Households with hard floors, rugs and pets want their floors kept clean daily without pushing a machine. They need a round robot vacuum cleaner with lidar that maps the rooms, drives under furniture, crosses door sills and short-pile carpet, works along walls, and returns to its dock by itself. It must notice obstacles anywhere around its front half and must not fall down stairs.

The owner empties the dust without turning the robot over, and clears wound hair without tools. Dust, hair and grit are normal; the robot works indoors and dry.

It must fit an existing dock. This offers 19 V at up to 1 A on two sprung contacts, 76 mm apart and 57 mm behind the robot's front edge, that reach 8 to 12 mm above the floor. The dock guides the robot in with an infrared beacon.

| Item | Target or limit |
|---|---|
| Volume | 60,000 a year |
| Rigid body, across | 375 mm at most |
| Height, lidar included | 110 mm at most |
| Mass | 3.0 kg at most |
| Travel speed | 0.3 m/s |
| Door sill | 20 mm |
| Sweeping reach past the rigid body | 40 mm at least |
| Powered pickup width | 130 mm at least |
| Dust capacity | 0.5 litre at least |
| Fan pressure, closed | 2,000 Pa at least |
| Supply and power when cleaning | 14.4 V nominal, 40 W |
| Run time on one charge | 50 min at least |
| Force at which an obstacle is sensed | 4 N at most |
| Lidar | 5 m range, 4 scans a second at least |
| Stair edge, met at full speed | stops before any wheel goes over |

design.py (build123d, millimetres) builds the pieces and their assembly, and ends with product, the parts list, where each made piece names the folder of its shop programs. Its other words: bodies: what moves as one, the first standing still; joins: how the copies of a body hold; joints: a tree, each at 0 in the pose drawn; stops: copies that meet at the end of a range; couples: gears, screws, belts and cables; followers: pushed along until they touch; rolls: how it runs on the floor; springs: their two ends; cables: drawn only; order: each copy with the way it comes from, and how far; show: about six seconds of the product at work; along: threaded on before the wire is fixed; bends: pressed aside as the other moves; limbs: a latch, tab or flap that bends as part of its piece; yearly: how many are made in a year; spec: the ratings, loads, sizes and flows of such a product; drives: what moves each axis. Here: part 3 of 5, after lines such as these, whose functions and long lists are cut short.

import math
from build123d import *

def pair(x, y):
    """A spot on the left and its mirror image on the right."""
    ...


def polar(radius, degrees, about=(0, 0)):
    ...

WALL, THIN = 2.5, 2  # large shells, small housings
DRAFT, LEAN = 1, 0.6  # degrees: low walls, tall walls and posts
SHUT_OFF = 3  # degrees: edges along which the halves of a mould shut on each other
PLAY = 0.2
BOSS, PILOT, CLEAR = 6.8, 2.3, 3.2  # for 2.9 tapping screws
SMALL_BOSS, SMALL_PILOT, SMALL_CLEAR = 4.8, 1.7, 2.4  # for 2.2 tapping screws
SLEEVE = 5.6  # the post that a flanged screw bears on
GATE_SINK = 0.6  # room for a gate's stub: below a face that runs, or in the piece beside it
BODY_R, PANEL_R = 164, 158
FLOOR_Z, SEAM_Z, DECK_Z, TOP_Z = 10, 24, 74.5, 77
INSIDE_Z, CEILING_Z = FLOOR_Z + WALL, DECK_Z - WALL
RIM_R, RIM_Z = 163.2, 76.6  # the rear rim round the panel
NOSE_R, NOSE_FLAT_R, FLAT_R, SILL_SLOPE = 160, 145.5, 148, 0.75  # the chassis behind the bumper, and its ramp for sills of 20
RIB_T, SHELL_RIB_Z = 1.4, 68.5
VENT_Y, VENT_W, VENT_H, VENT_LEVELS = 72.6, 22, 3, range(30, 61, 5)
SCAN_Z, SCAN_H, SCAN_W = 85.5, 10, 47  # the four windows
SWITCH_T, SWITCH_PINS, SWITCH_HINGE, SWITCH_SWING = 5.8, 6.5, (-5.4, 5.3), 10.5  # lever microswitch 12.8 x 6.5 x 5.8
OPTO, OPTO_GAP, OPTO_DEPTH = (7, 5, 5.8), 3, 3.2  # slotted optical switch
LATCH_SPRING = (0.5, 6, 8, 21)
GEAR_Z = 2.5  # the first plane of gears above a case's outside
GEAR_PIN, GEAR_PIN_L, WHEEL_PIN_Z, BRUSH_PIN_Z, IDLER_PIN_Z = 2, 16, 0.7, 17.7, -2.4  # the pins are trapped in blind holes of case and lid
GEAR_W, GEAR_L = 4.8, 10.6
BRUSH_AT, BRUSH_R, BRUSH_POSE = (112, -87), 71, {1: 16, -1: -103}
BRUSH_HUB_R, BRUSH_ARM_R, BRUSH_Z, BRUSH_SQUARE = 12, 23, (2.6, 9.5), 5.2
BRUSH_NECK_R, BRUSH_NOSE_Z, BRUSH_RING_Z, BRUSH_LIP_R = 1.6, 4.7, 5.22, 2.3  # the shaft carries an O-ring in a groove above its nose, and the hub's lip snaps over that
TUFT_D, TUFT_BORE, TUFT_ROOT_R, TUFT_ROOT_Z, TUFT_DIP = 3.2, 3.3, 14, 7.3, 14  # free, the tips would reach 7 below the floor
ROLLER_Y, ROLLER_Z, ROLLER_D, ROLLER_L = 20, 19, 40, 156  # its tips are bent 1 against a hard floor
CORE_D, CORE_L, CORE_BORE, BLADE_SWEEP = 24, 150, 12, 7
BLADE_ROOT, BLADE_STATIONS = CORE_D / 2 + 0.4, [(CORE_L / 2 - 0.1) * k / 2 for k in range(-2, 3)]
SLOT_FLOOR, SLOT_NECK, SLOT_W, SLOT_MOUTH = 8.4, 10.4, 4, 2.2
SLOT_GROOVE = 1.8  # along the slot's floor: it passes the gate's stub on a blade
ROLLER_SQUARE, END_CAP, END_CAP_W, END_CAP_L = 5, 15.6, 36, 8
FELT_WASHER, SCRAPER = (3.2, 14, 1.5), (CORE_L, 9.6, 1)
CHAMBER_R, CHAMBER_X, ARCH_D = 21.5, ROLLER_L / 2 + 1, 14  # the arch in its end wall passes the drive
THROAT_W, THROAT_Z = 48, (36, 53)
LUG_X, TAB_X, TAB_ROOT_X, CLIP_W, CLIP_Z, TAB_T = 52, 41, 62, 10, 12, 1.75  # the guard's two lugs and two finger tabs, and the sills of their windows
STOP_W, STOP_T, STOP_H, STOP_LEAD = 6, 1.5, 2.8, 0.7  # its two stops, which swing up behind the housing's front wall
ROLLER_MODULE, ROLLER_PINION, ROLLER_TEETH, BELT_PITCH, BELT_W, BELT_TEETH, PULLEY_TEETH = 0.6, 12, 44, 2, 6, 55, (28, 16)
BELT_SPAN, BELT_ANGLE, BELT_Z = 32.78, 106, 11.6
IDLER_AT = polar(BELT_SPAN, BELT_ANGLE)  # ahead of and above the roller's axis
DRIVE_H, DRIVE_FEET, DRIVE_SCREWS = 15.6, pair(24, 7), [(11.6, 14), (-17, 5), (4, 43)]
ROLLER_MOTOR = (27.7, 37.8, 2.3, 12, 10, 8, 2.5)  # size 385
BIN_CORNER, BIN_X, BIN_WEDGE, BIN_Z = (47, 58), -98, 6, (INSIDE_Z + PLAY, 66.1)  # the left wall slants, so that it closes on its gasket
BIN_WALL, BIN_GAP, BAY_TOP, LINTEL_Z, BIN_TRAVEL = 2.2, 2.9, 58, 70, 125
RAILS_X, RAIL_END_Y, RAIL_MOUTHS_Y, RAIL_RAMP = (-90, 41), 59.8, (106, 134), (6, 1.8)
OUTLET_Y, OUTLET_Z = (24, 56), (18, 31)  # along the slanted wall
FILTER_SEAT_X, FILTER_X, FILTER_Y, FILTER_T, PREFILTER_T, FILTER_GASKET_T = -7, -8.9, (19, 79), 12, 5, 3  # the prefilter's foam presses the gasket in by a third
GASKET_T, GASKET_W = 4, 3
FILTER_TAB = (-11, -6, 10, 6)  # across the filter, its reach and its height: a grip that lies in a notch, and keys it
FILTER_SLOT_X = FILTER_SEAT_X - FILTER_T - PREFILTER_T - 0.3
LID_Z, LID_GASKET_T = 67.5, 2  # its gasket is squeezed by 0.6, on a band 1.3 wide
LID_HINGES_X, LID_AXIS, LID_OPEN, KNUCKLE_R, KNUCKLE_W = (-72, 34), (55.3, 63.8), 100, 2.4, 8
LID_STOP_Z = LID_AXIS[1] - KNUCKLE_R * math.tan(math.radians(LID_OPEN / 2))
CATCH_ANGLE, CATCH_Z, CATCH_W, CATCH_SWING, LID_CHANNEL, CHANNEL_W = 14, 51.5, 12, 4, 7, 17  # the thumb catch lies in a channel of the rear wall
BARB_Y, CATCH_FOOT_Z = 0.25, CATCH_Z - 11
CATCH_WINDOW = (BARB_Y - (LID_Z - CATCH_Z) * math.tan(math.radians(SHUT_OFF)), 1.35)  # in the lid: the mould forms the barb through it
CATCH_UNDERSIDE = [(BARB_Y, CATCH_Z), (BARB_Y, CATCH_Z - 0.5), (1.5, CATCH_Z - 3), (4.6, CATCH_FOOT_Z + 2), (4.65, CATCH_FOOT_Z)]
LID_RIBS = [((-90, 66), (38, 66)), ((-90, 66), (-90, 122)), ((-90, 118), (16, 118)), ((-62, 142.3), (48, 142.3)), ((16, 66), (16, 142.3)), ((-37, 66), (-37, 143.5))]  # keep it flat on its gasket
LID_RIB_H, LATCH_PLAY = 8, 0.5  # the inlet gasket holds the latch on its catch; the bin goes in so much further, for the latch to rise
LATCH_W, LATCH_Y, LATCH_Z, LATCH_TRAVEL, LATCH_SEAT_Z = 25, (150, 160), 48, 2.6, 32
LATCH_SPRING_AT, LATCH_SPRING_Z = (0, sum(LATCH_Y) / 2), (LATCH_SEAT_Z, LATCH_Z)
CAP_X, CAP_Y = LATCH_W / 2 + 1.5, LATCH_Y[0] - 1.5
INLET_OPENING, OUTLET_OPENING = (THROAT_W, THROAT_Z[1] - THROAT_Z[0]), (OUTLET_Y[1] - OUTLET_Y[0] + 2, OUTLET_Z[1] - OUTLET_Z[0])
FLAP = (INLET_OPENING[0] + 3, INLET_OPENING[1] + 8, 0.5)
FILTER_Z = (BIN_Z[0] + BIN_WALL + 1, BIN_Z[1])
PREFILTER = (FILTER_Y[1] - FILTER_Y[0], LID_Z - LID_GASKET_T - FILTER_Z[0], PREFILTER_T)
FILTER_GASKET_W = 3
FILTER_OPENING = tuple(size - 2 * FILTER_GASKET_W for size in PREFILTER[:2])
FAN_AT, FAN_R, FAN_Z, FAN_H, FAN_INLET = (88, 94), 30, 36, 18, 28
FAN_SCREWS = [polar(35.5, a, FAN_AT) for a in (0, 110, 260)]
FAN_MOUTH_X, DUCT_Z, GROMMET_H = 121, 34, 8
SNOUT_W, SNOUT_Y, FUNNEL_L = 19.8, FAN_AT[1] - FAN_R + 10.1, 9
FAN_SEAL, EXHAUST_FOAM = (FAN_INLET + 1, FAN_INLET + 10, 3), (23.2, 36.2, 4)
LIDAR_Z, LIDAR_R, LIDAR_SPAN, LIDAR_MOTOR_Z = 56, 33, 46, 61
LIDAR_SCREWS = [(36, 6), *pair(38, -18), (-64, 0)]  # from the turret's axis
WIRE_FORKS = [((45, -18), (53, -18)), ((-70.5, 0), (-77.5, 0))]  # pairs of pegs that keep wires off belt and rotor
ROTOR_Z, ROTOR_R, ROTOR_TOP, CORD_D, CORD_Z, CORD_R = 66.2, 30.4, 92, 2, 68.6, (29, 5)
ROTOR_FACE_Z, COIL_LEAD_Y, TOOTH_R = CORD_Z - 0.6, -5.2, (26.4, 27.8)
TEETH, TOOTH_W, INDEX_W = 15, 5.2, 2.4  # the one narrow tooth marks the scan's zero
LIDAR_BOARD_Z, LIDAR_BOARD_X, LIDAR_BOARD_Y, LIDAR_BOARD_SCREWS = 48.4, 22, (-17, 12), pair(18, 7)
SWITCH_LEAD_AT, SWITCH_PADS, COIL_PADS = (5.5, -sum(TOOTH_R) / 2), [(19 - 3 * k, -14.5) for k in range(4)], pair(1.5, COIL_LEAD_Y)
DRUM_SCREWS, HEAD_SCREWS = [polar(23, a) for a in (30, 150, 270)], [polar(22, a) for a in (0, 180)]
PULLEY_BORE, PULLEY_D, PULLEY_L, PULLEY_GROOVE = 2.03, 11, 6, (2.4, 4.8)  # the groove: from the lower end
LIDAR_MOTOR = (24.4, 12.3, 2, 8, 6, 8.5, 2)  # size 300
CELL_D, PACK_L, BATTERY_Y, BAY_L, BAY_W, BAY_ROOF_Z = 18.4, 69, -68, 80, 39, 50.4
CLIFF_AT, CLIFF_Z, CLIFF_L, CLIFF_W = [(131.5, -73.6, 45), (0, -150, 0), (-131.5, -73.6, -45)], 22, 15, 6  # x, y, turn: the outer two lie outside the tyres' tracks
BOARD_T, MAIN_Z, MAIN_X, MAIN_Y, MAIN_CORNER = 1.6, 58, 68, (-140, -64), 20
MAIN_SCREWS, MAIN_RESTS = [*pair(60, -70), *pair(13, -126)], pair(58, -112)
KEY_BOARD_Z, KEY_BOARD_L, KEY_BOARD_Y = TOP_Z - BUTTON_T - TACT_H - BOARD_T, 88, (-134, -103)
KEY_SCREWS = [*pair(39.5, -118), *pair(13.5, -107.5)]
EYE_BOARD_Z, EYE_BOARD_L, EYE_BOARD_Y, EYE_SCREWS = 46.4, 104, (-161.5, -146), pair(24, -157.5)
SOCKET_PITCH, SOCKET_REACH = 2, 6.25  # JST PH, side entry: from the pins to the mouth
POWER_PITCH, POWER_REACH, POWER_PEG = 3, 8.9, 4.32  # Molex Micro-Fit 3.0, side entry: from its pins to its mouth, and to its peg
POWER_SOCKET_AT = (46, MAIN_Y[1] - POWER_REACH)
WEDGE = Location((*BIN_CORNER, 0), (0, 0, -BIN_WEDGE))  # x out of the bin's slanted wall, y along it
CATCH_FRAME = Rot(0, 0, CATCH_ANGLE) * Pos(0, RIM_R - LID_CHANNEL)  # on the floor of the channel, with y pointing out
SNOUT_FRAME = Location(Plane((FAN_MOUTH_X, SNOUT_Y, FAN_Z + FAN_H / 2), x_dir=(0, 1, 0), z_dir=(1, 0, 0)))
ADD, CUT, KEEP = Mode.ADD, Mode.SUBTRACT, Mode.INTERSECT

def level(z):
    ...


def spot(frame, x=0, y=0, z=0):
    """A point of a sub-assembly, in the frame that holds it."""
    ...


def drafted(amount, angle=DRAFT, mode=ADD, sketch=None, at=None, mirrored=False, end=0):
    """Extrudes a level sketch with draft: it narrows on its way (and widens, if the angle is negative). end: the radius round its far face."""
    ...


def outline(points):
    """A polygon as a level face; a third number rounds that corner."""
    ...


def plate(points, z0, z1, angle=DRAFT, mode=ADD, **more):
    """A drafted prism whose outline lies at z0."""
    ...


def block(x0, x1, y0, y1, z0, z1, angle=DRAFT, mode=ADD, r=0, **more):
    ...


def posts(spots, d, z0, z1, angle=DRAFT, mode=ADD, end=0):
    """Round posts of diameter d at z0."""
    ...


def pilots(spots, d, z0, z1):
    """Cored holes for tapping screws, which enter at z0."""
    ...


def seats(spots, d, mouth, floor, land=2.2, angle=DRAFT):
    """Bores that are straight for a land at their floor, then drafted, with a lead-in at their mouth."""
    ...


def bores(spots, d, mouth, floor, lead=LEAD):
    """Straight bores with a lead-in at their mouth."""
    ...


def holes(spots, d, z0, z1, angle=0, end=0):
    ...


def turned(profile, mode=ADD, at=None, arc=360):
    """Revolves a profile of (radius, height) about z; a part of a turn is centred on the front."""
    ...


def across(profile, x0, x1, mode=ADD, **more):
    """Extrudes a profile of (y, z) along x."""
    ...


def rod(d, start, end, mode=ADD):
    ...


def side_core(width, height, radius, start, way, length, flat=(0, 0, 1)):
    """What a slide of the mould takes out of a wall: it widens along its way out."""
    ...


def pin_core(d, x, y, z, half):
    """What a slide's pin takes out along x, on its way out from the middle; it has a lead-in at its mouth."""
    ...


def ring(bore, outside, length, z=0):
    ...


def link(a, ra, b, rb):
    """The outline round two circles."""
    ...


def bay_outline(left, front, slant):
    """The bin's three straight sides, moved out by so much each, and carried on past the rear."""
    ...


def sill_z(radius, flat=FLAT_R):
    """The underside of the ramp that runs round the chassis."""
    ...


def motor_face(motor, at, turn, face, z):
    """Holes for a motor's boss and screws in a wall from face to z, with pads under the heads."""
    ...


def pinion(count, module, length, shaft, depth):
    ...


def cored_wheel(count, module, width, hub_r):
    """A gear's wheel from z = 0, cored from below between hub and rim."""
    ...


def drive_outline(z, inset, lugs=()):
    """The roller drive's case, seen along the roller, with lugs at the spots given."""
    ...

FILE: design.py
def make_drive_cover():
    with BuildPart() as cover:
        drafted(1.8, 0, sketch=drive_outline(DRIVE_H, 0.15, [(p, 2.6) for p in DRIVE_SCREWS]))
        posts([(0, 0), IDLER_AT], 7, DRIVE_H, DRIVE_H - 0.4, 0)
        bores([(0, 0)], 4.2, DRIVE_H - 0.4, DRIVE_H + 2, 0.5)
        posts([IDLER_AT], 6, DRIVE_H + 1.8, DRIVE_H + 3.2, 0)
        bores([IDLER_AT], 3.06, DRIVE_H - 0.4, IDLER_PIN_Z + 20.1, 0.5)
        holes(DRIVE_SCREWS, SMALL_CLEAR, DRIVE_H, DRIVE_H + 2)
    return cover.part


def pulley_r(count):
    return count * BELT_PITCH / (2 * math.pi)


def pulley_teeth(count, z0, z1):
    """Teeth for a 2 mm round-tooth belt, with a groove on +x."""
    tip = pulley_r(count) - 0.254
    with BuildSketch(level(z0)) as teeth:
        Circle(tip)
        with PolarLocations(tip - 0.14, count):
            Circle(0.7, mode=CUT)
    drafted(z1 - z0, 0, sketch=teeth.sketch)


def make_roller_pinion():
    return pinion(ROLLER_PINION, ROLLER_MODULE, GEAR_W + 0.4, ROLLER_MOTOR[2], ROLLER_MOTOR[3] - GEAR_Z + 0.1)


def make_idler_gear():
    with BuildPart() as gear:
        cored_wheel(ROLLER_TEETH, ROLLER_MODULE, GEAR_W, 3.4)
        posts([(0, 0)], 11.6, GEAR_W, GEAR_W + 1, 0)
        pulley_teeth(PULLEY_TEETH[1], GEAR_W + 1, DRIVE_H - 0.5 - GEAR_Z)
        seats([(0, 0)], 3.1, 0, DRIVE_H - 0.5 - GEAR_Z, 6)
    return gear.part


def make_roller_pulley():
    top, seat, half = DRIVE_H - 0.5, BELT_Z - BELT_W / 2 - 0.2, ROLLER_SQUARE / 2 + 0.2
    with BuildPart() as pulley:
        turned([(0, 0.4), (4.7, 0.4), (5.01, 0.8), (5.01, 7), (6, 7), (6, 7.4), (10.2, 7.4), (10.2, seat), (0, seat)])
        pulley_teeth(PULLEY_TEETH[0], seat, top)
        turned([(2.2, top), (6.2, top), (6.1, seat + 1), (2.3, seat + 1)], CUT)
        posts([(0, 0)], 4, top, DRIVE_H + 1.8, 0)
        block(-half, half, -half, half, 0.4, 7.4, LEAN, CUT)
    return pulley.part


def make_roller_core():
    groove = [(SLOT_FLOOR - GATE_SINK, SLOT_GROOVE / 2), (SLOT_FLOOR, SLOT_GROOVE / 2)]
    slot = [*groove, (SLOT_FLOOR, SLOT_W / 2), (SLOT_NECK, SLOT_W / 2), (SLOT_NECK, SLOT_MOUTH / 2), (CORE_D, SLOT_MOUTH / 2)]
    with BuildPart() as core:
        with BuildSketch():
            Circle(CORE_D / 2)
            Rectangle(CORE_BORE, CORE_BORE, mode=CUT)
            with PolarLocations(0, 4):
                add(outline(slot + [(u, -v) for u, v in reversed(slot)]), mode=CUT)
        extrude(amount=CORE_L / 2, both=True)
    return core.part


def roller_plug():
    """Flange and square spigot; z = 0 is the core's end."""
    half = CORE_BORE / 2 - 0.04
    posts([(0, 0)], CORE_D + 4, 0, THIN, 0)
    block(-half, half, -half, half, 0, -7, LEAN, r=1)
    block(1.8 - half, half - 1.8, 1.8 - half, half - 1.8, -7, 0, DRAFT, CUT, r=1)


def make_drive_plug():
    half, tip = ROLLER_SQUARE / 2, CHAMBER_X + THIN + 7 - CORE_L / 2
    with BuildPart() as plug:
        roller_plug()
        block(-half, half, -half, half, THIN, tip - 3, LEAN, r=0.5)
        block(0.1 - half, half - 0.1, 0.1 - half, half - 0.1, tip - 3, tip, 7, r=0.5)  # tapers, so that the roller tilts in
        holes([(0, 0)], 2, 0, tip - 4)
    return plug.part


def make_idle_plug():
    with BuildPart() as plug:
        roller_plug()
        posts([(0, 0)], 5.8, 0, -7)
        bores([(0, 0)], 2.96, THIN, -6)
    return plug.part


def blade_tip(z):
    """Blades and bristles lead at the ends and lag in the middle: a V that sweeps inward."""
    lean = BLADE_SWEEP * (4 * abs(z) / CORE_L - 1)
    return math.sqrt((ROLLER_D / 2) ** 2 - lean ** 2), lean


def strip_root():
    """The T that slides into a slot of the core."""
    side = [(SLOT_FLOOR + 0.05, SLOT_W / 2 - 0.1), (SLOT_NECK - 0.05, SLOT_W / 2 - 0.1), (SLOT_NECK - 0.05, SLOT_MOUTH / 2 - 0.1), (BLADE_ROOT, SLOT_MOUTH / 2 - 0.1)]
    plate(side + [(u, -v) for u, v in reversed(side)], 0.1 - CORE_L / 2, CORE_L / 2 - 0.1, 0)


def make_roller_blade():
    with BuildPart() as blade:
        strip_root()
        sections = [outline([(BLADE_ROOT, -0.8), (u, v - 0.7), (u, v + 0.7), (BLADE_ROOT, 0.8)]).moved(Pos(0, 0, z)) for z in BLADE_STATIONS for u, v in [blade_tip(z)]]
        loft(sections, ruled=True)
    return blade.part


def make_end_cap():
    half, wide = END_CAP / 2, END_CAP_W / 2
    with BuildPart() as cap:
        block(-wide, wide, -half, half, 0, END_CAP_L, LEAN, r=1)
        with BuildPart(mode=CUT):
            block(1.8 - wide, wide - 1.8, 1.8 - half, half - 1.8, END_CAP_L, THIN, r=0.5)
            posts([(0, 0)], 9.4, END_CAP_L, 0, -DRAFT, CUT)
        bores([(0, 0)], 5.97, 0, 6)  # sintered bush 3 x 6 x 6
    return cap.part


def make_felt_washer():
    return ring(*FELT_WASHER)


def make_roller_guard():
    under, belly, end, wide = FLOOR_Z - THIN, 4, CHAMBER_X + THIN - 0.3, CHAMBER_R + 0.5
    axis = lambda x: (x, ROLLER_Y, ROLLER_Z)
    front, rear, inside, cap_end = ROLLER_Y - CHAMBER_R - 1.9, ROLLER_Y + CHAMBER_R + 1.9, ROLLER_Y + CHAMBER_R, -end - END_CAP_L - 0.5
    arm, tip, top = front - 0.3, TAB_X - CLIP_W / 2, CLIP_Z + 2.6
    stop, stop_top = ROLLER_Y - CHAMBER_R + 0.05, FLOOR_Z + STOP_H
    with BuildPart() as guard:
        plate([(cap_end, front, 6), (end, front, 1), (end, rear, 1), (cap_end, rear, 6)], under, FLOOR_Z, 0)
        with BuildPart():
            block(-end, end - 0.1, front, rear, under, belly, 5)
            across([(ROLLER_Y - wide, under), (ROLLER_Y - wide + 4, belly), (ROLLER_Y + wide - 4, belly), (ROLLER_Y + wide, under)], -end - 1, end + 1, KEEP)
        with BuildPart(mode=CUT):
            block(0.2 - CHAMBER_X, CHAMBER_X - 0.2, front, rear, FLOOR_Z, belly)
            rod(2 * CHAMBER_R - 0.6, axis(-end), axis(end), KEEP)
        block(0.4 - CHAMBER_X, CHAMBER_X - 0.4, ROLLER_Y - 15.5, ROLLER_Y + 15.5, belly, under, -DRAFT, CUT)
        block(-CHAMBER_X - 6, -CHAMBER_X - 3, ROLLER_Y - 6, ROLLER_Y + 6, FLOOR_Z, ROLLER_Z - END_CAP / 2 - 0.1, 0)  # holds the end cap up
        block(0.2 - THROAT_W / 2, THROAT_W / 2 - 0.2, inside, rear - 0.1, FLOOR_Z, ROLLER_Z - 1)  # foot of the ramp
        # two fixed lugs behind, over notches through which the mould forms them
        block(LUG_X - CLIP_W / 2, LUG_X + CLIP_W / 2, inside - 1.6, inside + 1.4, FLOOR_Z, top - 0.4, mirrored=True)
        block(LUG_X - CLIP_W / 2 - 0.2, LUG_X + CLIP_W / 2 + 0.2, inside - 0.1, rear + 1, CLIP_Z + 0.25, belly, -DRAFT, CUT, mirrored=True)
        # two sprung tabs in front, with square barbs: a finger pushes their pads forward
        block(tip - 2, TAB_ROOT_X, front - 1, front + 1.2, under, FLOOR_Z, 0, CUT, mirrored=True)
        block(TAB_ROOT_X, TAB_ROOT_X + 6, arm - 1, front + 1, under, FLOOR_Z, 0, mirrored=True)
        block(tip, TAB_ROOT_X + 6, arm - TAB_T, arm, under, FLOOR_Z, 0, mirrored=True)
        block(tip, TAB_ROOT_X + 6, arm - TAB_T, arm, FLOOR_Z, top, LEAN, mirrored=True)
        block(tip, tip + CLIP_W, arm - TAB_T, arm, under, belly + 1.8, 5, mirrored=True)
        for x, _ in pair(TAB_X, 0):
            across([(arm - 0.5, FLOOR_Z), (arm, FLOOR_Z), (arm + 0.1, CLIP_Z + 0.15), (front + 0.75, CLIP_Z + 0.15), (front + 0.75, CLIP_Z + 0.6), (arm - 0.2, top), (arm - 0.5, top)],
                   x - CLIP_W / 2 + 0.3, x + CLIP_W / 2 - 0.3)
        # two stops opposite the tabs' roots keep it from sliding forward, off its lugs and barbs; their lead-in pushes the lugs home
        with BuildPart():
            block(TAB_ROOT_X, TAB_ROOT_X + STOP_W, stop, stop + STOP_T, FLOOR_Z, stop_top, mirrored=True)
            across([(stop, stop_top - 2 * STOP_LEAD), (stop + STOP_LEAD, stop_top), (stop, stop_top)], -end, end, CUT)
    return guard.part


def make_scraper():
    return pad(*SCRAPER)

# ---------------------------------------------------------------- bin and fan

def bin_outline(inset, z):
    with BuildSketch(level(z)) as shape:
        add(outline([(x, y, 4 - min(inset, 3)) if y < 100 else (x, y) for x, y in bay_outline(-inset, -inset, -inset)]))
        Circle(RIM_R - inset, mode=KEEP)
    return shape.sketch


def hinge_cores(d, half):
    return [pin_core(d, x, *LID_AXIS, half) for x in LID_HINGES_X]


def bin_cores():
    """Slides: the inlet, the outlet and the holes of the hinge pins."""
    middle = lambda span: (span[0] + span[1]) / 2
    inlet = side_core(THROAT_W - 0.4, THROAT_Z[1] - THROAT_Z[0], 2, (0, BIN_CORNER[1] + 3, middle(THROAT_Z)), (0, -1, 0), 8)
    outlet = side_core(OUTLET_Y[1] - OUTLET_Y[0], OUTLET_Z[1] - OUTLET_Z[0], 2, spot(WEDGE, -4.8, middle(OUTLET_Y), middle(OUTLET_Z)), (1, 0, 0), 10)
    return [inlet, outlet, *hinge_cores(GEAR_PIN - 0.03, KNUCKLE_W + PLAY)]


def bin_notches():
    """The thumb's window, and the slots of the hinges, whose floors stop the open lid."""
    front, top, half = BIN_CORNER[1], BIN_Z[1], LATCH_W / 2 - 2
    with BuildPart() as notches:
        block(-half, half, LATCH_Y[1] - 1, BODY_R + 2, top, LATCH_Z, SHUT_OFF)
        block(-KNUCKLE_W / 2 - PLAY, KNUCKLE_W / 2 + PLAY, front - 8, front + 0.1, LID_STOP_Z, top, -SHUT_OFF, at=[Pos(x, 0) for x in LID_HINGES_X])
    return notches.solids()


def room_corners(room, top):
    """The edges along which a room's walls meet its floor and each other."""
    meeting = {}
    for face in room.faces():
        for edge in face.edges():
            meeting.setdefault(edge, []).append(face.normal_at(edge @ 0.5))
    return [edge for edge, normals in meeting.items() if edge.center().Z < top - 1 and normals[0].get_angle(normals[-1]) > 10]


def bin_body():
    bottom, top = BIN_Z
    floor, (y0, y1), channels, hinges = bottom + BIN_WALL, FILTER_Y, [CATCH_FRAME], [Pos(x, 0) for x in LID_HINGES_X]
    front, latch_x, latch_y = BIN_CORNER[1], LATCH_W / 2 + 0.6, LATCH_Y[0] - 0.6
    ramp = lambda lift: [(0, bottom + lift), (FLAT_R + 3 - lift / 3, bottom + lift), (BODY_R + 3, sill_z(BODY_R + 3) + 0.15 + 1.25 * lift), (BODY_R + 3, top), (0, top)]
    with BuildPart() as tub:
        drafted(bottom - top, LEAN, sketch=bin_outline(0, top))
        turned(ramp(0), KEEP)
        across([(front, bottom + 1.6), (front, bottom), (front + 3, bottom)], BIN_X, BODY_R, CUT)  # leads it onto the rails
        with BuildPart(mode=CUT) as room:
            drafted(bottom - top, LEAN, sketch=bin_outline(BIN_WALL, top))
            turned(ramp(BIN_WALL), KEEP)
            block(FILTER_SLOT_X - 1.9, 0, y0 - 1.8, y1 + 1.8, top, bottom, -LEAN, CUT, at=[WEDGE])  # frame for the filters
            block(-latch_x - 2.4, latch_x + 2.4, latch_y - 2.4, BODY_R, top, bottom, -LEAN, CUT)  # pocket for the latch
            block(-CHANNEL_W / 2 - BIN_WALL, CHANNEL_W / 2 + BIN_WALL, -BIN_WALL, 10, top, bottom, -LEAN, CUT, at=channels)
            fillet(room_corners(room.part, top), BIN_WALL / 2)
        block(-CHANNEL_W / 2, CHANNEL_W / 2, 0, 10, top, bottom, -LEAN, CUT, at=channels)
        block(-CATCH_W / 2, CATCH_W / 2, -1, 1.15, top, CATCH_Z, LEAN, at=channels)  # the lid's catch hooks under this
        block(-KNUCKLE_W - PLAY, KNUCKLE_W + PLAY, LID_AXIS[0] - KNUCKLE_R, front + 1, top, LID_STOP_Z - THIN, LEAN, at=hinges)
        block(FILTER_X + FILTER_TAB[0] - 0.9, FILTER_X + FILTER_TAB[1] + 0.9, y0 - 3, y0 + 1, top, top - FILTER_TAB[3] - 0.6, LEAN, CUT, at=[WEDGE])
        block(FILTER_SLOT_X - 0.5, FILTER_SEAT_X + 0.6, y0 - 0.6, y1 + 0.6, top, FILTER_Z[0], LEAN, CUT, at=[WEDGE])
        block(FILTER_SLOT_X - 4, -BIN_WALL, y0 + 2, y1 - 2, top, floor + 3.5, LEAN, CUT, at=[WEDGE])
        with BuildPart(mode=CUT):
            block(-latch_x, latch_x, latch_y, LATCH_Y[1] + 0.7, top, LATCH_SEAT_Z, LEAN)
            posts([LATCH_SPRING_AT], LATCH_SPRING[1] + 3.6, LATCH_Z - LATCH_TRAVEL, LATCH_SEAT_Z, -DRAFT, CUT)
            block(-3, 3, latch_y - 1, LATCH_Y[1] + 2, LATCH_Z - LATCH_TRAVEL, LATCH_SEAT_Z, -DRAFT, CUT)
            block(-latch_x, latch_x, LATCH_SPRING_AT[1] - 0.7, LATCH_SPRING_AT[1] + 0.7, LATCH_Z - LATCH_TRAVEL, LATCH_SEAT_Z, -DRAFT, CUT)
        holes([LATCH_SPRING_AT], LATCH_SPRING[1] + 0.8, LATCH_Z, LATCH_SEAT_Z, LEAN)
        add(bin_notches(), mode=CUT)
        block(-latch_x, latch_x, latch_y, LATCH_Y[1] + 0.7, bottom, LATCH_SEAT_Z - BIN_WALL, DRAFT, CUT)  # the finger's grip
        for x, end, way in ((RAILS_X[0] + 1.1, 104, 1), (RAILS_X[1] - 1.1, 132, -1)):  # runners between the rails, their noses turned in
            nose = [(x + way * 2.2, RAIL_END_Y + LATCH_PLAY), (x - way * 0.8, RAIL_END_Y + 6), (x - way * 0.8, end), (x + way * 0.8, end), (x + way * 0.8, RAIL_END_Y + 6.4), (x + way * 4, RAIL_END_Y + LATCH_PLAY)]
            plate(nose, bottom + 1, FLOOR_Z + 0.2)
    return tub.part


def make_bin():
    with BuildPart() as tub:
        add(bin_body())
        add(bin_cores(), mode=CUT)
    return tub.part


def catch_taper():
    """Narrows the catch toward its tab."""
    block(-CATCH_W / 2, CATCH_W / 2, -2, 10, LID_Z, CATCH_FOOT_Z, SHUT_OFF, KEEP, at=[CATCH_FRAME])


def lid_body():
    top, catch, half, (y, z), hinges = LID_Z + THIN, [CATCH_FRAME], CATCH_W / 2, LID_AXIS, [Pos(x, 0) for x in LID_HINGES_X]
    r, foot = KNUCKLE_R - 0.05, CATCH_FOOT_Z
    with BuildPart() as lid:
        drafted(THIN, 0, sketch=bin_outline(0, LID_Z))
        block(-CAP_X - PLAY, CAP_X + PLAY, CAP_Y - PLAY, BODY_R + 2, LID_Z, top, 0, CUT)
        for (x0, y0), (x1, y1) in LID_RIBS:
            block(x0 - RIB_T / 2, x1 + RIB_T / 2, y0 - RIB_T / 2, y1 + RIB_T / 2, LID_Z, LID_Z - LID_RIB_H, LEAN)
        across([(y - KNUCKLE_R, LID_Z), (BIN_CORNER[1] + 1, LID_Z), (BIN_CORNER[1] + 1, top), (y - KNUCKLE_R + 2, top), (y - KNUCKLE_R, top - 1)], -KNUCKLE_W / 2, KNUCKLE_W / 2, at=hinges)
        with BuildPart():
            across([(y - KNUCKLE_R, LID_Z), (y - r, z - r, r - 0.1), (y + r, z - r, r - 0.1), (y + KNUCKLE_R, LID_Z)], -KNUCKLE_W, KNUCKLE_W, at=hinges)
            block(-KNUCKLE_W / 2, KNUCKLE_W / 2, y - 5, y + 5, LID_Z, z - 3, LEAN, KEEP, at=hinges)
        block(-half - 0.1, half + 0.1, 2.9, 10, LID_Z, top, 0, CUT, at=catch)
        block(-half - 0.1, half + 0.1, *CATCH_WINDOW, LID_Z, top, 0, CUT, at=catch)
        with BuildPart():  # the catch ends in a tab that a thumb pulls out with 3 N; it is then strained by 0.7 %
            across([(CATCH_WINDOW[1], LID_Z), (1.18, CATCH_Z), *CATCH_UNDERSIDE, (6.2, foot), (6.15, foot + 2.6), (3.1, CATCH_Z - 2.2), (2.9, LID_Z)], -CATCH_W, CATCH_W, at=catch)
            catch_taper()
    return lid.part


def make_bin_lid():
    with BuildPart() as lid:
        add(lid_body())
        add(hinge_cores(GEAR_PIN + 0.15, KNUCKLE_W / 2), mode=CUT)
    return lid.part


def make_lid_gasket():
    """Lies on the bin's walls and on the clean edge of its filter."""
    edge, width, (y0, y1), channels = 0.9, 3.6, FILTER_Y, [CATCH_FRAME]
    notch = lambda x, y: outline([(-x, y, 1), (x, y, 1), (x, y + 30), (-x, y + 30)])
    with BuildPart() as gasket:
        with BuildSketch():
            for inset, mode in ((edge, ADD), (edge + width, CUT)):
                with BuildSketch(mode=mode):
                    add(bin_outline(inset, 0))
                    add([notch(CAP_X + inset, CAP_Y - inset), *(notch(CHANNEL_W / 2 + inset, -inset).moved(frame) for frame in channels)], mode=CUT)
                    if mode == CUT:
                        add(outline([(FILTER_X - 2.5, y0 - 2.5, 1), (0, y0 - 2.5), (0, y1 + 2.2), (FILTER_X - 2.5, y1 + 2.2, 1)]).moved(WEDGE), mode=CUT)
        extrude(amount=LID_GASKET_T)
    return gasket.part


def make_latch_cap():  # welded on by ultrasound; the ridge that melts is left out
    top = BIN_Z[1]
    with BuildPart() as cap:
        with BuildSketch(level(top)):
            add(outline([(-CAP_X, CAP_Y), (CAP_X, CAP_Y), (CAP_X, BODY_R), (-CAP_X, BODY_R)]))
            Circle(RIM_R, mode=KEEP)
        extrude(amount=THIN)
        block(-LATCH_W / 2 + 2.3, LATCH_W / 2 - 2.3, LATCH_Y[1] + 0.9, LATCH_Y[1] + 2.5, top, top - 1.5, 0)  # locates it in the thumb's window
        block(-6.3, 6.3, LATCH_Y[1] - 3.9, LATCH_Y[1] + 0.3, top, top + THIN, 0, CUT)  # the loaded latch bears on the front edge
    return cap.part


def make_bin_latch():
    """Drawn lying on its front: y is its height, z points to the rear, and z = 0 is its rear face."""
    half, high, deep = LATCH_W / 2, BIN_Z[1] - LATCH_Z, LATCH_Y[1] - LATCH_Y[0]
    hook = CEILING_Z - 0.4 - LATCH_Z
    with BuildPart() as latch:
        block(-half, half, 0, high, 0, -deep, LEAN, r=1)
        block(THIN - half, half - THIN, THIN, high - THIN, 0, THIN - deep, DRAFT, CUT, r=1.5)
        with BuildPart():
            block(-6, 6, high - 1, hook + 1, 0, -3.8, DRAFT)
            across([(high - 1, 0), (hook, 0), (hook, -0.8), (LINTEL_Z - 0.6 - LATCH_Z, -3.8), (high - 1, -3.8)], -7, 7, KEEP)  # the ramp leads it in under the shell
    return latch.part


def frame_sheet(width, height, border, thickness):
    with BuildPart() as sheet:
        with BuildSketch():
            RectangleRounded(width + 2 * border, height + 2 * border, 3)
            RectangleRounded(width, height, 2, mode=CUT)
        extrude(amount=thickness)
    return sheet.part


def make_inlet_gasket():
    return frame_sheet(*INLET_OPENING, GASKET_W, GASKET_T)


def make_outlet_gasket():
    return frame_sheet(*OUTLET_OPENING, GASKET_W, GASKET_T)


def make_filter_gasket():
    return frame_sheet(*FILTER_OPENING, FILTER_GASKET_W, FILTER_GASKET_T)


def pad(width, height, thickness):
    with BuildPart() as sheet:
        with BuildSketch():
            RectangleRounded(width, height, 1)
        extrude(amount=thickness)
    return sheet.part


def make_inlet_flap():
    return pad(*FLAP)


def make_prefilter():
    return pad(*PREFILTER)


def make_exhaust_foam():
    return pad(*EXHAUST_FOAM)


def make_exhaust_duct():
    """A funnel from the blower's snout to the louvres; the foam lies in its wide end, where the air has slowed to 9 m/s."""
    (width, height, _), shift, wall = EXHAUST_FOAM, VENT_Y - SNOUT_Y, 1.8
    section = lambda w, h, x, z, r: outline([(x + u * w / 2, v * h / 2, r) for u, v in ((-1, -1), (1, -1), (1, 1), (-1, 1))]).moved(Pos(0, 0, z))
    x0, x1, half = shift - width / 2, shift + width / 2, height / 2
    with BuildPart() as duct:
        loft([section(SNOUT_W + 3.2, FAN_H + 3.2, 0, -2.5, 1.8), section(SNOUT_W + 3.3, FAN_H + 3.3, 0, 0, 1.8), section(width + 2 * wall, height + 2 * wall, shift, FUNNEL_L, 2.8)], ruled=True)
        block(x0 - wall, x1 + wall, -half - wall, half + wall, FUNNEL_L, 32, LEAN, r=2.8)
        loft([section(SNOUT_W - 3, FAN_H - 3, 0, 0, 1), section(SNOUT_W - 2.9, FAN_H - 2.9, 0, 1.2, 1), section(width, height, shift, FUNNEL_L, 1)], ruled=True, mode=CUT)
        block(x0, x1, -half, half, FUNNEL_L, 32, -LEAN, CUT, r=1)
        block(-SNOUT_W / 2 - 0.1, SNOUT_W / 2 + 0.1, -FAN_H / 2 - 0.1, FAN_H / 2 + 0.1, 0, -2.5, -3, CUT)
        turned([(0, FLOOR_Z), (BODY_R - WALL - 0.3, FLOOR_Z), (RIM_R - WALL - 0.4, CEILING_Z), (0, CEILING_Z)], KEEP, [SNOUT_FRAME.inverse()])
    return duct.part


def make_fan_seal():
    return ring(*FAN_SEAL)


def make_fan_duct():
    """A hood on the chassis floor, from the bin's outlet to under the fan; drawn in the frame of the slanted wall."""
    fan, ears = spot(WEDGE.inverse(), *FAN_AT)[:2], [spot(WEDGE.inverse(), *p)[:2] for p in FAN_SCREWS]
    y0, y1, roof, face = OUTLET_Y[0] - 4, OUTLET_Y[1] + 4, DUCT_Z - THIN, BIN_GAP - 0.3
    with BuildPart() as duct:
        with BuildSketch(level(roof)):
            add(link((-20, fan[1]), (y1 - y0) / 2, fan, 18.5))
        drafted(INSIDE_Z - roof, LEAN)
        with BuildSketch(level(roof)):
            add(link((-20, fan[1]), (y1 - y0) / 2 + 0.1, fan, 19.5))
            add([link(fan, 12, ear, 4.6) for ear in ears])
        drafted(THIN, 0)
        block(face, face + THIN, y0 + 0.2, y1 - 0.2, DUCT_Z, DUCT_Z + 3, LEAN)
        with BuildSketch(level(INSIDE_Z)):
            add(link((-20, fan[1]), (y1 - y0) / 2 - 2, fan, 16.5))
        drafted(roof - INSIDE_Z, LEAN, CUT, end=THIN / 2)
        block(-60, face + 0.1, -20, 100, roof, INSIDE_Z, -LEAN, CUT)
        block(-60, face + 0.1, -20, 100, roof, DUCT_Z + 3, -LEAN, CUT)
        block(0, BIN_GAP + 1.8, 0, 100, OUTLET_Z[0] + 0.1, INSIDE_Z, -DRAFT, CUT)  # clears the sill
        holes([fan], FAN_INLET, roof, DUCT_Z)
        holes(ears, SLEEVE + 0.3, roof, DUCT_Z)
    return duct.part


# ---------------------------------------------------------------- lidar

def make_lidar_base():
    top, motor, can = LIDAR_Z + THIN, (-LIDAR_SPAN, 0), LIDAR_MOTOR[0] + 0.5
    with BuildPart() as base:
        with BuildSketch(level(LIDAR_Z)):
            add(link((0, 0), LIDAR_R, motor, can / 2 + 2.4))
            add([link(p, 3.8, (p[0] * 0.8, p[1] * 0.8), 5) for p in LIDAR_SCREWS])
            add([link(outer, 2.5, min(LIDAR_SCREWS, key=lambda p: math.dist(p, outer)), 3.4) for _, outer in WIRE_FORKS])
        drafted(THIN, 0)
        posts([peg for fork in WIRE_FORKS for peg in fork], 2.6, CEILING_Z - 0.5, top, -LEAN)
        posts([motor], can + 3.2, top, LIDAR_MOTOR_Z + 1.6, end=1.5)
        fillet(base.edges(Select.LAST).group_by(Axis.Z)[0], 0.7)
        posts([(0, 0)], 36, top, ROTOR_Z - 0.7)
        fillet(base.edges(Select.LAST).group_by(Axis.Z)[0], THIN / 2)
        seats([(0, 0)], 32.1, ROTOR_Z, top + 0.5)  # 6804 bearing; both its thin rings are bonded, since a press would pinch them
        holes([(0, 0)], 28.6, top + 0.5, top, 5)
        turned([(15.1, top + 0.5), (15.2, top), (16.05, top, 0.45), (16.05, top + 0.5)], CUT)  # a round relief in the seat's corner
        posts([(0, 0)], 8, top, ROTOR_Z - 1)  # carries the fixed coil
        holes([(0, 0)], 5, ROTOR_Z, LIDAR_Z, DRAFT)  # for the data light
        block(-2.2, 2.2, COIL_LEAD_Y - 0.8, COIL_LEAD_Y + 0.8, top, LIDAR_Z, 0, CUT, r=0.5)  # for the coil's wires
        block(-0.8, 0.8, -2.2, 2.2, top, LIDAR_Z, 0, CUT, r=0.5, at=[Pos(*SWITCH_LEAD_AT)])
        posts(LIDAR_BOARD_SCREWS, SMALL_BOSS, LIDAR_Z, LIDAR_BOARD_Z + BOARD_T)
        pilots(LIDAR_BOARD_SCREWS, SMALL_PILOT, LIDAR_BOARD_Z + BOARD_T, LIDAR_Z)
        holes([motor], can + 0.2, LIDAR_Z, LIDAR_MOTOR_Z, DRAFT, end=0.8)
        motor_face(LIDAR_MOTOR, motor, 0, LIDAR_MOTOR_Z, LIDAR_MOTOR_Z + 1.6)
        holes(LIDAR_SCREWS, CLEAR, LIDAR_Z, top)
    return base.part


def make_lidar_rotor():
    seat, low, high, foot = CORD_R[0] - CORD_D / 2, CORD_Z - 1.2, CORD_Z + 1.2, LIDAR_Z + THIN + 0.6
    with BuildPart() as rotor:
        turned([(8.4, foot), (9.7, foot), (9.86, foot + 0.5), (9.95, ROTOR_Z - 3.2), (9.95, ROTOR_Z, 0.45), (10.7, ROTOR_Z), (10.8, ROTOR_Z - 0.7), (11.6, ROTOR_Z - 0.7), (11.7, ROTOR_Z),
                (ROTOR_R, ROTOR_Z), (ROTOR_R, low), (seat, low, 0.8), (seat, high), (seat - 1.6, high), (seat - 1.6, ROTOR_FACE_Z, 0.8), (8.2, ROTOR_FACE_Z)])
        block(*TOOTH_R, -TOOTH_W / 2, TOOTH_W / 2, ROTOR_Z, ROTOR_Z - 4.6, at=[Rot(0, 0, k * 360 / TEETH) for k in range(1, TEETH)])  # teeth for the optical switch
        block(*TOOTH_R, -INDEX_W / 2, INDEX_W / 2, ROTOR_Z, ROTOR_Z - 4.6)
        holes(DRUM_SCREWS + HEAD_SCREWS, SMALL_CLEAR, ROTOR_Z, ROTOR_FACE_Z)
    return rotor.part


def drum_window():
    return side_core(31, 9, 3, (0, 22, SCAN_Z), (0, 1, 0), 12)


def drum_body():
    foot, r = CORD_Z + 1.2, ROTOR_R
    with BuildPart() as drum:
        turned([(0, ROTOR_TOP), (r - 0.8, ROTOR_TOP, 1.5), (r - 0.5, foot + 1.2), (r, foot + 1.2), (r, foot), (r - 2.5, foot), (r - 2.8, ROTOR_TOP - 1.6, 0.8), (0, ROTOR_TOP - 1.6)])
        posts(DRUM_SCREWS, 4.2, ROTOR_FACE_Z, ROTOR_TOP - 1, -LEAN)
        pilots(DRUM_SCREWS, SMALL_PILOT, ROTOR_FACE_Z, ROTOR_FACE_Z + 7)
        holes(DRUM_SCREWS, 2.4, ROTOR_TOP, ROTOR_FACE_Z + 8.5, LEAN)
    return drum.part


def make_lidar_drum():
    with BuildPart() as drum:
        add(drum_body())
        add(drum_window(), mode=CUT)
    return drum.part


def make_lidar_pulley():
    r, floor, (low, high) = PULLEY_D / 2, CORD_R[1] - CORD_D / 2, PULLEY_GROOVE
    with BuildPart() as pulley:
        turned([(PULLEY_BORE / 2, 0), (r, 0), (r, low), (floor, low), (floor, high), (r, high), (r, PULLEY_L - 0.3), (r - 0.3, PULLEY_L), (PULLEY_BORE / 2, PULLEY_L)])
    return pulley.part


# ---------------------------------------------------------------- circuit boards

def main_board_outline():
    x, (front, rear), corner = MAIN_X, MAIN_Y, MAIN_CORNER
    return [(x, rear), (-x, rear), (-x, front + corner), (corner - x, front), (x - corner, front), (x, front + corner)]


def key_board_outline():
    x, (front, rear) = KEY_BOARD_L / 2, KEY_BOARD_Y
    return [(x, rear), (-x, rear), (-x, front), (x, front)]


def eye_board_outline():
    x, (front, rear), middle = EYE_BOARD_L / 2, EYE_BOARD_Y, EYE_SCREWS[0][0] + 4
    return [(x, rear), (-x, rear), (-x, front + 7.3), (-middle, front), (middle, front), (x, front + 7.3)]


def lidar_board_outline():
    x, (front, rear) = LIDAR_BOARD_X, LIDAR_BOARD_Y
    return [(x, rear), (-x, rear), (-x, front), (x, front)]


def bare_board(corners, screws, hole):
    with BuildPart() as board:
        plate(corners, 0, BOARD_T, 0)
        holes(screws, hole, 0, BOARD_T)
    return board.part


def make_main_board():
    with BuildPart() as board:
        add(bare_board(main_board_outline(), MAIN_SCREWS, CLEAR))
        holes([(POWER_SOCKET_AT[0], POWER_SOCKET_AT[1] + POWER_PEG)], 3, 0, BOARD_T)
    return board.part


def make_button_board():
    return bare_board(key_board_outline(), KEY_SCREWS, SMALL_CLEAR)


def make_lidar_board():
    return bare_board(lidar_board_outline(), LIDAR_BOARD_SCREWS, SMALL_CLEAR)


def make_bumper_board():
    return bare_board(eye_board_outline(), EYE_SCREWS, SMALL_CLEAR)


# ---------------------------------------------------------------- bought parts, but for the bristles

def screw(d, length, head, high, point, flange=0):
    """A cross-recessed pan head screw; its head bears on z = 0."""
    rim = [(flange / 2, 0), (flange / 2, 0.7), (head / 2, 0.7)] if flange else [(head / 2, 0)]
    tip = [(0.1 * d, -length), (d / 2, 0.8 * d - length)] if point else [(0.38 * d, -length), (d / 2, 0.12 * d - length)]
    with BuildPart() as part:
        turned([(0, -length), *tip, (d / 2, 0), *rim, (head / 2, 0.55 * high), (0.32 * head, high), (0, high)])
        block(-0.26 * head, 0.26 * head, -0.06 * head, 0.06 * head, high, 0.45 * high, 0, CUT, at=[Rot(0, 0, 0), Rot(0, 0, 90)])
    return part.part


def dowel(d, length):
    with BuildPart() as part:
        turned([(0, 0), (0.4 * d, 0), (d / 2, 0.1 * d), (d / 2, length - 0.1 * d), (0.4 * d, length), (0, length)])
    return part.part


def brush_ring():
    """An O-ring 3 x 1, as stretched on the brush's shaft; z = 0 is its middle."""
    with BuildPart() as part:
        add(Solid.make_torus(BRUSH_NECK_R + 0.49, 0.5))
    return part.part


def bearing_rings(bore, outside, width):
    race = bore + 0.32 * (outside - bore)
    return ring(bore, race, width), ring(race + 0.1, outside, width)


def motor_can(motor, encoder=False):
    """A brushed motor: its face on z = 0, its screws and terminals along x."""
    d, length, shaft, _, boss, screws, thread = motor
    with BuildPart() as can:
        turned([(0, 1.4), (boss / 2, 1.4), (boss / 2, 0), (d / 2, 0, 0.9), (d / 2, 2.5 - length), (d / 2 - 0.5, 2.5 - length), (d / 2 - 0.5, -length), (3, -length), (3, -length - 1.2), (0, -length - 1.2)])
        block(0.33 * d - 0.2, 0.33 * d + 0.2, -1.2, 1.2, -length, -length - 2.5, 0, mirrored=True)
        if encoder:  # a board with two Hall sensors and the lead's plug, soldered on the terminals
            posts([(0, 0)], d - 1, -length - 1.2, -length - 2.6, 0)
            block(-2, 2, -9.5, -7.8, -length - 2.6, -length - 6.4, 0, at=[Rot(0, 0, a) for a in (-45, 45)])
            block(7.6, 11, -4, 4, -length - 2.6, -length - 6, 0)
        holes([(0, 0)], shaft + 0.04, 1.4, -length - 3 if encoder else 3 - length)
        holes(pair(screws, 0), thread, 0, -3)
    return can.part


def motor_shaft(motor, encoder=False):
    _, length, d, reach, *_ = motor
    with BuildPart() as shaft:
        turned([(0, reach), (d / 2 - 0.2, reach), (d / 2, reach - 0.2), (d / 2, 3.2 - length), (0, 3.2 - length)])
        if encoder:
            posts([(0, 0)], d, 3.2 - length, -length - 3.4, 0)
            posts([(0, 0)], 14, -length - 3.4, -length - 6.4, 0)  # magnet disc
    return shaft.part


def socket(ways, pitch=SOCKET_PITCH, high=4.8, reach=SOCKET_REACH, end=1.9):
    """A side-entry socket with its keyed plug pushed in; the mouth faces -y."""
    half = (ways - 1) * pitch / 2 + end
    with BuildPart() as part:
        block(-half, half, -reach, 1.3, 0, high, 0)
        block(0.5 - half, half - 0.5, -reach - 1.8, -reach, 0.4, high - 0.5, 0)
        block(-0.6, 0.6, -reach, -reach / 3, high, high - 0.5, 0, CUT)  # the key's slot
    return part.part


def cliff_sensor():
    with BuildPart() as sensor:
        block(-CLIFF_L / 2, CLIFF_L / 2, -CLIFF_W / 2, CLIFF_W / 2, 0, -4.5, 0)
        block(-CLIFF_L / 2 - 1.2, CLIFF_L / 2 + 1.2, -CLIFF_W / 2 - 1.2, CLIFF_W / 2 + 1.2, 0, 1.6, 0, r=0.8)
        block(-4, 4, -2, 2, 1.6, 5, 0)
        posts(pair(3.6, 0), 4, -4.5, -5.5, 20)  # lamp and receiver
    return sensor.part


def hall_sensor():
    with BuildPart() as sensor:
        block(-5, 5, -6, 6, 0, 1.2, 0, r=1)
        block(-3, 3, -2, 2, 1.2, 4, 0)
    return sensor.part


def battery_pack():
    """Four sleeved 18650 cells, with the protection board in the hollow between two of them."""
    r = CELL_D / 2
    with BuildPart() as pack:
        for y, z in ((-r, -r), (-r, r), (r, -r), (r, r)):
            rod(CELL_D - 0.02, (-PACK_L / 2, y, z), (PACK_L / 2, y, z))
        block(-PACK_L / 2, PACK_L / 2, -r, r, -CELL_D + 2, CELL_D - 2, 0)
        block(-PACK_L / 2, PACK_L / 2, -CELL_D + 1, CELL_D - 1, -r + 2, r - 2, 0)
    return pack.part


def blower_housing():
    top, mouth, snout = FAN_Z + FAN_H, FAN_MOUTH_X - FAN_AT[0], SNOUT_Y - FAN_AT[1]
    ears = [(x - FAN_AT[0], y - FAN_AT[1]) for x, y in FAN_SCREWS]
    with BuildPart() as housing:
        with BuildSketch(level(FAN_Z + 1)):
            add([link(p, 5.4, (p[0] * 0.8, p[1] * 0.8), 7) for p in ears])
        drafted(THIN, 0)
        posts([(0, 0)], 2 * FAN_R, FAN_Z, top, 0)
        block(0, mouth, snout - SNOUT_W / 2, snout + SNOUT_W / 2, FAN_Z, top, 0)
        turned([(0, top), (20, top), (20, top + 3), (14, top + 3), (14, top + 12, 1.5), (0, top + 12)])  # driver board and motor
        holes([(0, 0)], 2 * FAN_R - 3, FAN_Z + 1.5, top - 1.5)
        block(0, mouth, snout - SNOUT_W / 2 + 1.5, snout + SNOUT_W / 2 - 1.5, FAN_Z + 1.5, top - 1.5, 0, CUT)
        holes([(0, 0)], FAN_INLET, FAN_Z, FAN_Z + 1.5)
        holes([(0, 0)], 3.06, top - 1.5, top + 10)
        holes(ears, 7.4, FAN_Z, FAN_Z + 4)
    return housing.part


def blower_wheel():
    low, high = FAN_Z + 2.2, FAN_Z + FAN_H - 2.2
    with BuildPart() as wheel:
        turned([(FAN_INLET / 2, low), (25, low + 2.5), (25, low + 3.5), (FAN_INLET / 2, low + 1)])
        turned([(0, high - 6), (3, high - 6), (7, high - 1.2), (25, high - 1.2), (25, high), (1.5, high), (1.5, high + 12), (0, high + 12)])
        with BuildPart():
            plate([polar(14.2, 0), polar(19.5, 24), polar(24.8, 38), polar(24.8, 41), polar(19.5, 28), polar(14.2, 6)], low, high - 0.5, 0, at=[Rot(0, 0, a) for a in range(0, 360, 40)])
            turned([(FAN_INLET / 2, low + 0.5), (25, low + 3), (25, high), (FAN_INLET / 2, high)], KEEP)
    return wheel.part


def grommet():
    waist = FAN_Z + 1 - DUCT_Z
    with BuildPart() as part:
        turned([(SLEEVE / 2 + 0.1, 0), (4.7, 0), (4.7, waist), (3.7, waist), (3.7, waist + THIN), (4.7, waist + THIN), (4.7, GROMMET_H), (SLEEVE / 2 + 0.1, GROMMET_H)])
    return part.part


def pleated_filter():
    """Its clean face lies on x = 0."""
    x0, x1, (y0, y1), z0, z1, folds = -FILTER_T, 0, FILTER_Y, 0, FILTER_Z[1] - FILTER_Z[0], 12
    zigzag = [(x0 + 1 if k % 2 else x1 - 1.6, y0 + 1 + k * (y1 - y0 - 2) / (2 * folds)) for k in range(2 * folds + 1)]
    with BuildPart() as part:
        block(x0, x1, y0, y1, z0, z1, 0)
        block(x0, x1, y0 + 2, y1 - 2, z0 + 2, z1 - 2, 0, CUT)
        plate(zigzag + [(x + 0.9, y) for x, y in reversed(zigzag)], z0 + 1, z1 - 1, 0)
        block(*FILTER_TAB[:2], y0 - FILTER_TAB[2], y0 + 1, z1 - FILTER_TAB[3], z1, 0)
    return part.part


def bristle_tuft():
    """Nylon bristles fused at the root. They are straight when free, and drawn as the floor bends and spreads them."""
    dip, root, d = math.radians(TUFT_DIP), BRUSH_ARM_R - TUFT_ROOT_R + 0.5, 0.5
    along, up = Vector(0, math.sin(dip), math.cos(dip)), Vector(0, math.cos(dip), -math.sin(dip))
    strands, bristles = [(0, 0), *(polar(0.64, a) for a in range(0, 360, 60)), *(polar(1.28, a) for a in range(0, 360, 30))], []
    for x, y in strands:
        start = Vector(x, y, root - 0.3)
        fall = TUFT_ROOT_Z + start.dot(up) - (0.85 + 0.55 * y)  # the lowest lie on the floor, and the rest on them
        bend = Edge.make_tangent_arc(start, (0, 0, 1), start + Vector(1.5 * x, 0, 0) + along * fall / math.tan(dip / 2) - up * fall)
        flat = Edge.make_line(bend @ 1, bend @ 1 + (bend % 1) * (BRUSH_R - TUFT_ROOT_R - (bend @ 1).dot(along) - 0.5 * x * x))
        bristles.append(Solid.sweep(Face(Wire.make_circle(d / 2, Plane(start))), Wire([bend, flat])))
    with BuildPart() as tuft:
        posts([(0, 0)], TUFT_D, 0, root, 0)
        add(bristles)
    return tuft.part


def bristle_strip():
    with BuildPart() as strip:
        strip_root()
        starts = [Vector(CORE_D / 2 - 0.6, 0, 5 * k + 2.5) for k in range(-15, 15)]
        add([Solid.make_cylinder(0.8, (tip - start).length, Plane(start, z_dir=tip - start)) for start in starts for tip in [Vector(*blade_tip(start.Z), start.Z)]])
    return strip.part


def belt_path(s, h):
    """The point s along the toothed belt from the top of the large pulley, and h outside its pitch line; the small pulley lies on +x."""
    r1, r2 = (pulley_r(count) for count in PULLEY_TEETH)
    a = math.asin((r1 - r2) / BELT_SPAN)
    run, wrap = BELT_SPAN * math.cos(a), r2 * (math.pi - 2 * a)
    if s < run:
        return (r1 + h) * math.sin(a) + s * math.cos(a), (r1 + h) * math.cos(a) - s * math.sin(a)
    if s < run + wrap:
        return polar(r2 + h, math.degrees(math.pi / 2 - a - (s - run) / r2), (BELT_SPAN, 0))
    if s < 2 * run + wrap:
        return BELT_SPAN + (r2 + h) * math.sin(a) - (s - run - wrap) * math.cos(a), -(r2 + h) * math.cos(a) - (s - run - wrap) * math.sin(a)
    return polar(r1 + h, math.degrees(a - math.pi / 2 - (s - 2 * run - wrap) / r1))


def toothed_belt():
    tooth = [(-0.68, 0), (-0.481, 0.471), (-0.216, 0.706), (0.216, 0.706), (0.481, 0.471), (0.68, 0)]
    r1, r2 = (pulley_r(count) + 0.376 for count in PULLEY_TEETH)
    with BuildPart() as belt:
        with BuildSketch():
            add(link((0, 0), r1, (BELT_SPAN, 0), r2))
            add(outline([belt_path((k + 0.5) * BELT_PITCH + u, -0.254 - depth) for k in range(BELT_TEETH) for u, depth in tooth]), mode=CUT)
        extrude(amount=BELT_W / 2, both=True)
    return belt.part


def round_belt():
    path = link((0, 0), CORD_R[0], (-LIDAR_SPAN, 0), CORD_R[1]).outer_wire()
    with BuildPart() as belt:
        with BuildSketch(Plane(path @ 0, z_dir=path % 0)):
            Circle(CORD_D / 2)
        sweep(path=path)
    return belt.part


def ranging_head():
    """Laser, lens and image sensor board on a bracket; it looks along +y."""
    with BuildPart() as head:
        drafted(7, 0, sketch=link(HEAD_SCREWS[0], 3.4, HEAD_SCREWS[1], 3.4).moved(Pos(0, 0, ROTOR_FACE_Z)))
        block(-15, 15, -6, 10, ROTOR_FACE_Z + 5, SCAN_Z + 4.4, 0, r=1.5)
        block(-17, 17, -7.2, -6, ROTOR_FACE_Z + 2, SCAN_Z + 4.4, 0)
        for x, d in ((-10, 6.5), (9, 8)):
            rod(d, (x, 10, SCAN_Z), (x, 23, SCAN_Z))
            rod(d - 2.5, (x, 22, SCAN_Z), (x, 23, SCAN_Z), CUT)
        holes(HEAD_SCREWS, SMALL_PILOT, ROTOR_FACE_Z, ROTOR_FACE_Z + 6)
    return head.part


def optical_switch():
    """Its beam runs along x."""
    length, width, height = OPTO
    with BuildPart() as switch:
        block(-length / 2, length / 2, -width / 2, width / 2, 0, height, 0)
        block(-OPTO_GAP / 2, OPTO_GAP / 2, -width / 2, width / 2, height, height - OPTO_DEPTH, 0, CUT)
    return switch.part


# ---------------------------------------------------------------- units as sold, by their data sheets

SWITCH_L = 12.8  # case length
SWITCH_H = 6.5  # case height
SWITCH_BELOW = 1.5  # mounting holes above the case's foot
SWITCH_HOLE = 2  # mounting hole
SWITCH_PX, SWITCH_PD = -1.5, 1.6  # plunger from the middle, and its diameter
SWITCH_REACH, SWITCH_LIFT, SWITCH_WIDE = 24, 12.5, 3.2  # the lever's length, slope at rest and width
SWITCH_TX = [-5.08, 0, 5.08]  # terminals along x
SWITCH_TERM_W = 1.2  # terminal width
SWITCH_TERM_L = 3.5  # terminal length
SWITCH_TERM_T = 0.5  # terminal thickness

def make_microswitch_case():
    top = SWITCH_H - SWITCH_BELOW
    with BuildPart() as case:
        with Locations((0, top - SWITCH_H / 2, SWITCH_T / 2)):
            Box(SWITCH_L, SWITCH_H, SWITCH_T)
        chamfer(case.edges().filter_by(Axis.Z), 0.4)
        with Locations((-SWITCH_PINS / 2, 0, SWITCH_T / 2), (SWITCH_PINS / 2, 0, SWITCH_T / 2)):
            Cylinder(SWITCH_HOLE / 2, SWITCH_T, mode=Mode.SUBTRACT)
        with Locations((SWITCH_PX, top - 1.4, SWITCH_T / 2)):
            Box(SWITCH_PD + 0.9, 2.8, SWITCH_PD + 0.1, mode=Mode.SUBTRACT)  # the plunger's guide
        with Locations((*SWITCH_HINGE, SWITCH_T / 2)):
            Cylinder(0.65, SWITCH_WIDE + 0.2, mode=Mode.SUBTRACT)  # groove for the lever's hinge
        with BuildSketch(Plane.XY.offset(SWITCH_T - 1.2)):
            with Locations((0, top - SWITCH_H / 2)):
                Rectangle(SWITCH_L, SWITCH_H)
                Rectangle(SWITCH_L - 0.4, SWITCH_H - 0.4, mode=Mode.SUBTRACT)
        extrude(amount=0.15, mode=Mode.SUBTRACT)  # joint of case and cover
    return case.part


def make_microswitch_lever():
    under = (SWITCH_PX - SWITCH_HINGE[0]) * math.tan(math.radians(SWITCH_LIFT)) + SWITCH_HINGE[1]
    foot = SWITCH_H - SWITCH_BELOW - 1
    with BuildPart() as lever:
        with Locations(Location((*SWITCH_HINGE, SWITCH_T / 2), (0, 0, SWITCH_LIFT))):
            Cylinder(0.6, SWITCH_WIDE)  # rolled end, the hinge
            with Locations((SWITCH_REACH / 2, 0, 0)):
                Box(SWITCH_REACH, 0.3, SWITCH_WIDE)
        with Locations(Location((SWITCH_PX, (under - 0.1 + foot) / 2, SWITCH_T / 2), (90, 0, 0))):
            Cylinder(SWITCH_PD / 2, under - 0.1 - foot)  # the plunger, which follows the lever
    return lever.part


def make_microswitch_terminals():
    with BuildPart() as tabs:
        with Locations(*[(x, -SWITCH_BELOW - SWITCH_TERM_L / 2, SWITCH_T / 2) for x in SWITCH_TX]):
            Box(SWITCH_TERM_T, SWITCH_TERM_L, SWITCH_TERM_W)
    return tabs.part


def capped_motor(motor, cap, tabs_l, boss_h):
    """A motor with a drawn can and a plastic end cap: its face on z = 0, its screws and terminals along x."""
    d, length, shaft, _, boss, screws, thread = motor
    with BuildPart() as can:
        turned([(0, boss_h), (boss / 2, boss_h), (boss / 2, 0), (d / 2, 0, 0.9), (d / 2, cap - length), (d / 2 - 0.5, cap - length), (d / 2 - 0.5, -length),
                (boss / 2, -length), (boss / 2, -length - tabs_l / 2), (0, -length - tabs_l / 2)])
        block(0.33 * d - 0.2, 0.33 * d + 0.2, -0.05 * d, 0.05 * d, -length, -length - tabs_l, 0, mirrored=True)
        holes([(0, 0)], shaft + 0.04, boss_h, -boss_h - 1)
        holes(pair(screws, 0), thread, 0, -3)
    return can.part


def capped_motor_shaft(motor, boss_h):
    _, _, d, reach, *_ = motor
    with BuildPart() as shaft:
        turned([(0, reach), (d / 2 - 0.2, reach), (d / 2, reach - 0.2), (d / 2, -boss_h - 0.9), (0, -boss_h - 0.9)])
    return shaft.part


SPEAKER_D = 28  # outside diameter
SPEAKER_H = 5  # depth over all
SPEAKER_RIM = 2  # width of the gasket on the rim
SPEAKER_RIM_H = 0.6  # gasket thickness
SPEAKER_TRAY = 2.6  # basket depth, gasket's face to floor
SPEAKER_FLOOR = 22  # diameter of the basket's floor
SPEAKER_CUP = 13.5  # magnet cup diameter
SPEAKER_VENT = 2.2  # vents in the floor


def make_speaker_basket():
    a, b, g = SPEAKER_D / 2 - SPEAKER_RIM - 0.8, SPEAKER_FLOOR / 2, -SPEAKER_RIM_H
    with BuildPart() as basket:
        with BuildSketch(Plane.XZ):  # 0.5 mm sheet, pressed to a tray with a flat rim
            with BuildLine():
                Polyline((0, -SPEAKER_TRAY), (b, -SPEAKER_TRAY), (a, g), (SPEAKER_D / 2, g), (SPEAKER_D / 2, g - 0.5), (a + 0.5, g - 0.5), (b + 0.4, -SPEAKER_TRAY - 0.5), (0, -SPEAKER_TRAY - 0.5), close=True)
            make_face()
        revolve(axis=Axis.Z)
        with PolarLocations((SPEAKER_CUP + SPEAKER_FLOOR) / 4, 6):
            Cylinder(SPEAKER_VENT / 2, 100, mode=Mode.SUBTRACT)
        with Locations((0, 0, -SPEAKER_H)):
            Cylinder(SPEAKER_CUP / 2, SPEAKER_H - SPEAKER_TRAY, align=(Align.CENTER, Align.CENTER, Align.MIN))  # the magnet in its cup
        fillet(basket.edges().group_by(Axis.Z)[0], 0.5)
    return basket.part


def make_speaker_cone():
    a, g, c = SPEAKER_D / 2 - SPEAKER_RIM, -SPEAKER_RIM_H, SPEAKER_CUP * 0.36
    roll, low = 0.07 * SPEAKER_D, -SPEAKER_TRAY + 0.6
    with BuildPart() as cone:
        with BuildSketch(Plane.XZ):  # rim, roll, cone and dome: one curve drawn twice, 0.25 mm apart
            with BuildLine():
                for up in (0, 0.25):
                    Line((a - 0.02, g + up), (a - 0.8, g + up))
                    ThreePointArc((a - 0.8, g + up), (a - 0.8 - roll / 2, g + up + 0.1 * roll), (a - 0.8 - roll, g + up))
                    Line((a - 0.8 - roll, g + up), (c, low + up))
                    ThreePointArc((c, low + up), (c / 2, low + up + 0.19 * c), (0, low + up + 0.25 * c))
                Line((a - 0.02, g), (a - 0.02, g + 0.25))
                Line((0, low + 0.25 * c), (0, low + 0.25 * c + 0.25))
            make_face()
        revolve(axis=Axis.Z)
    return cone.part
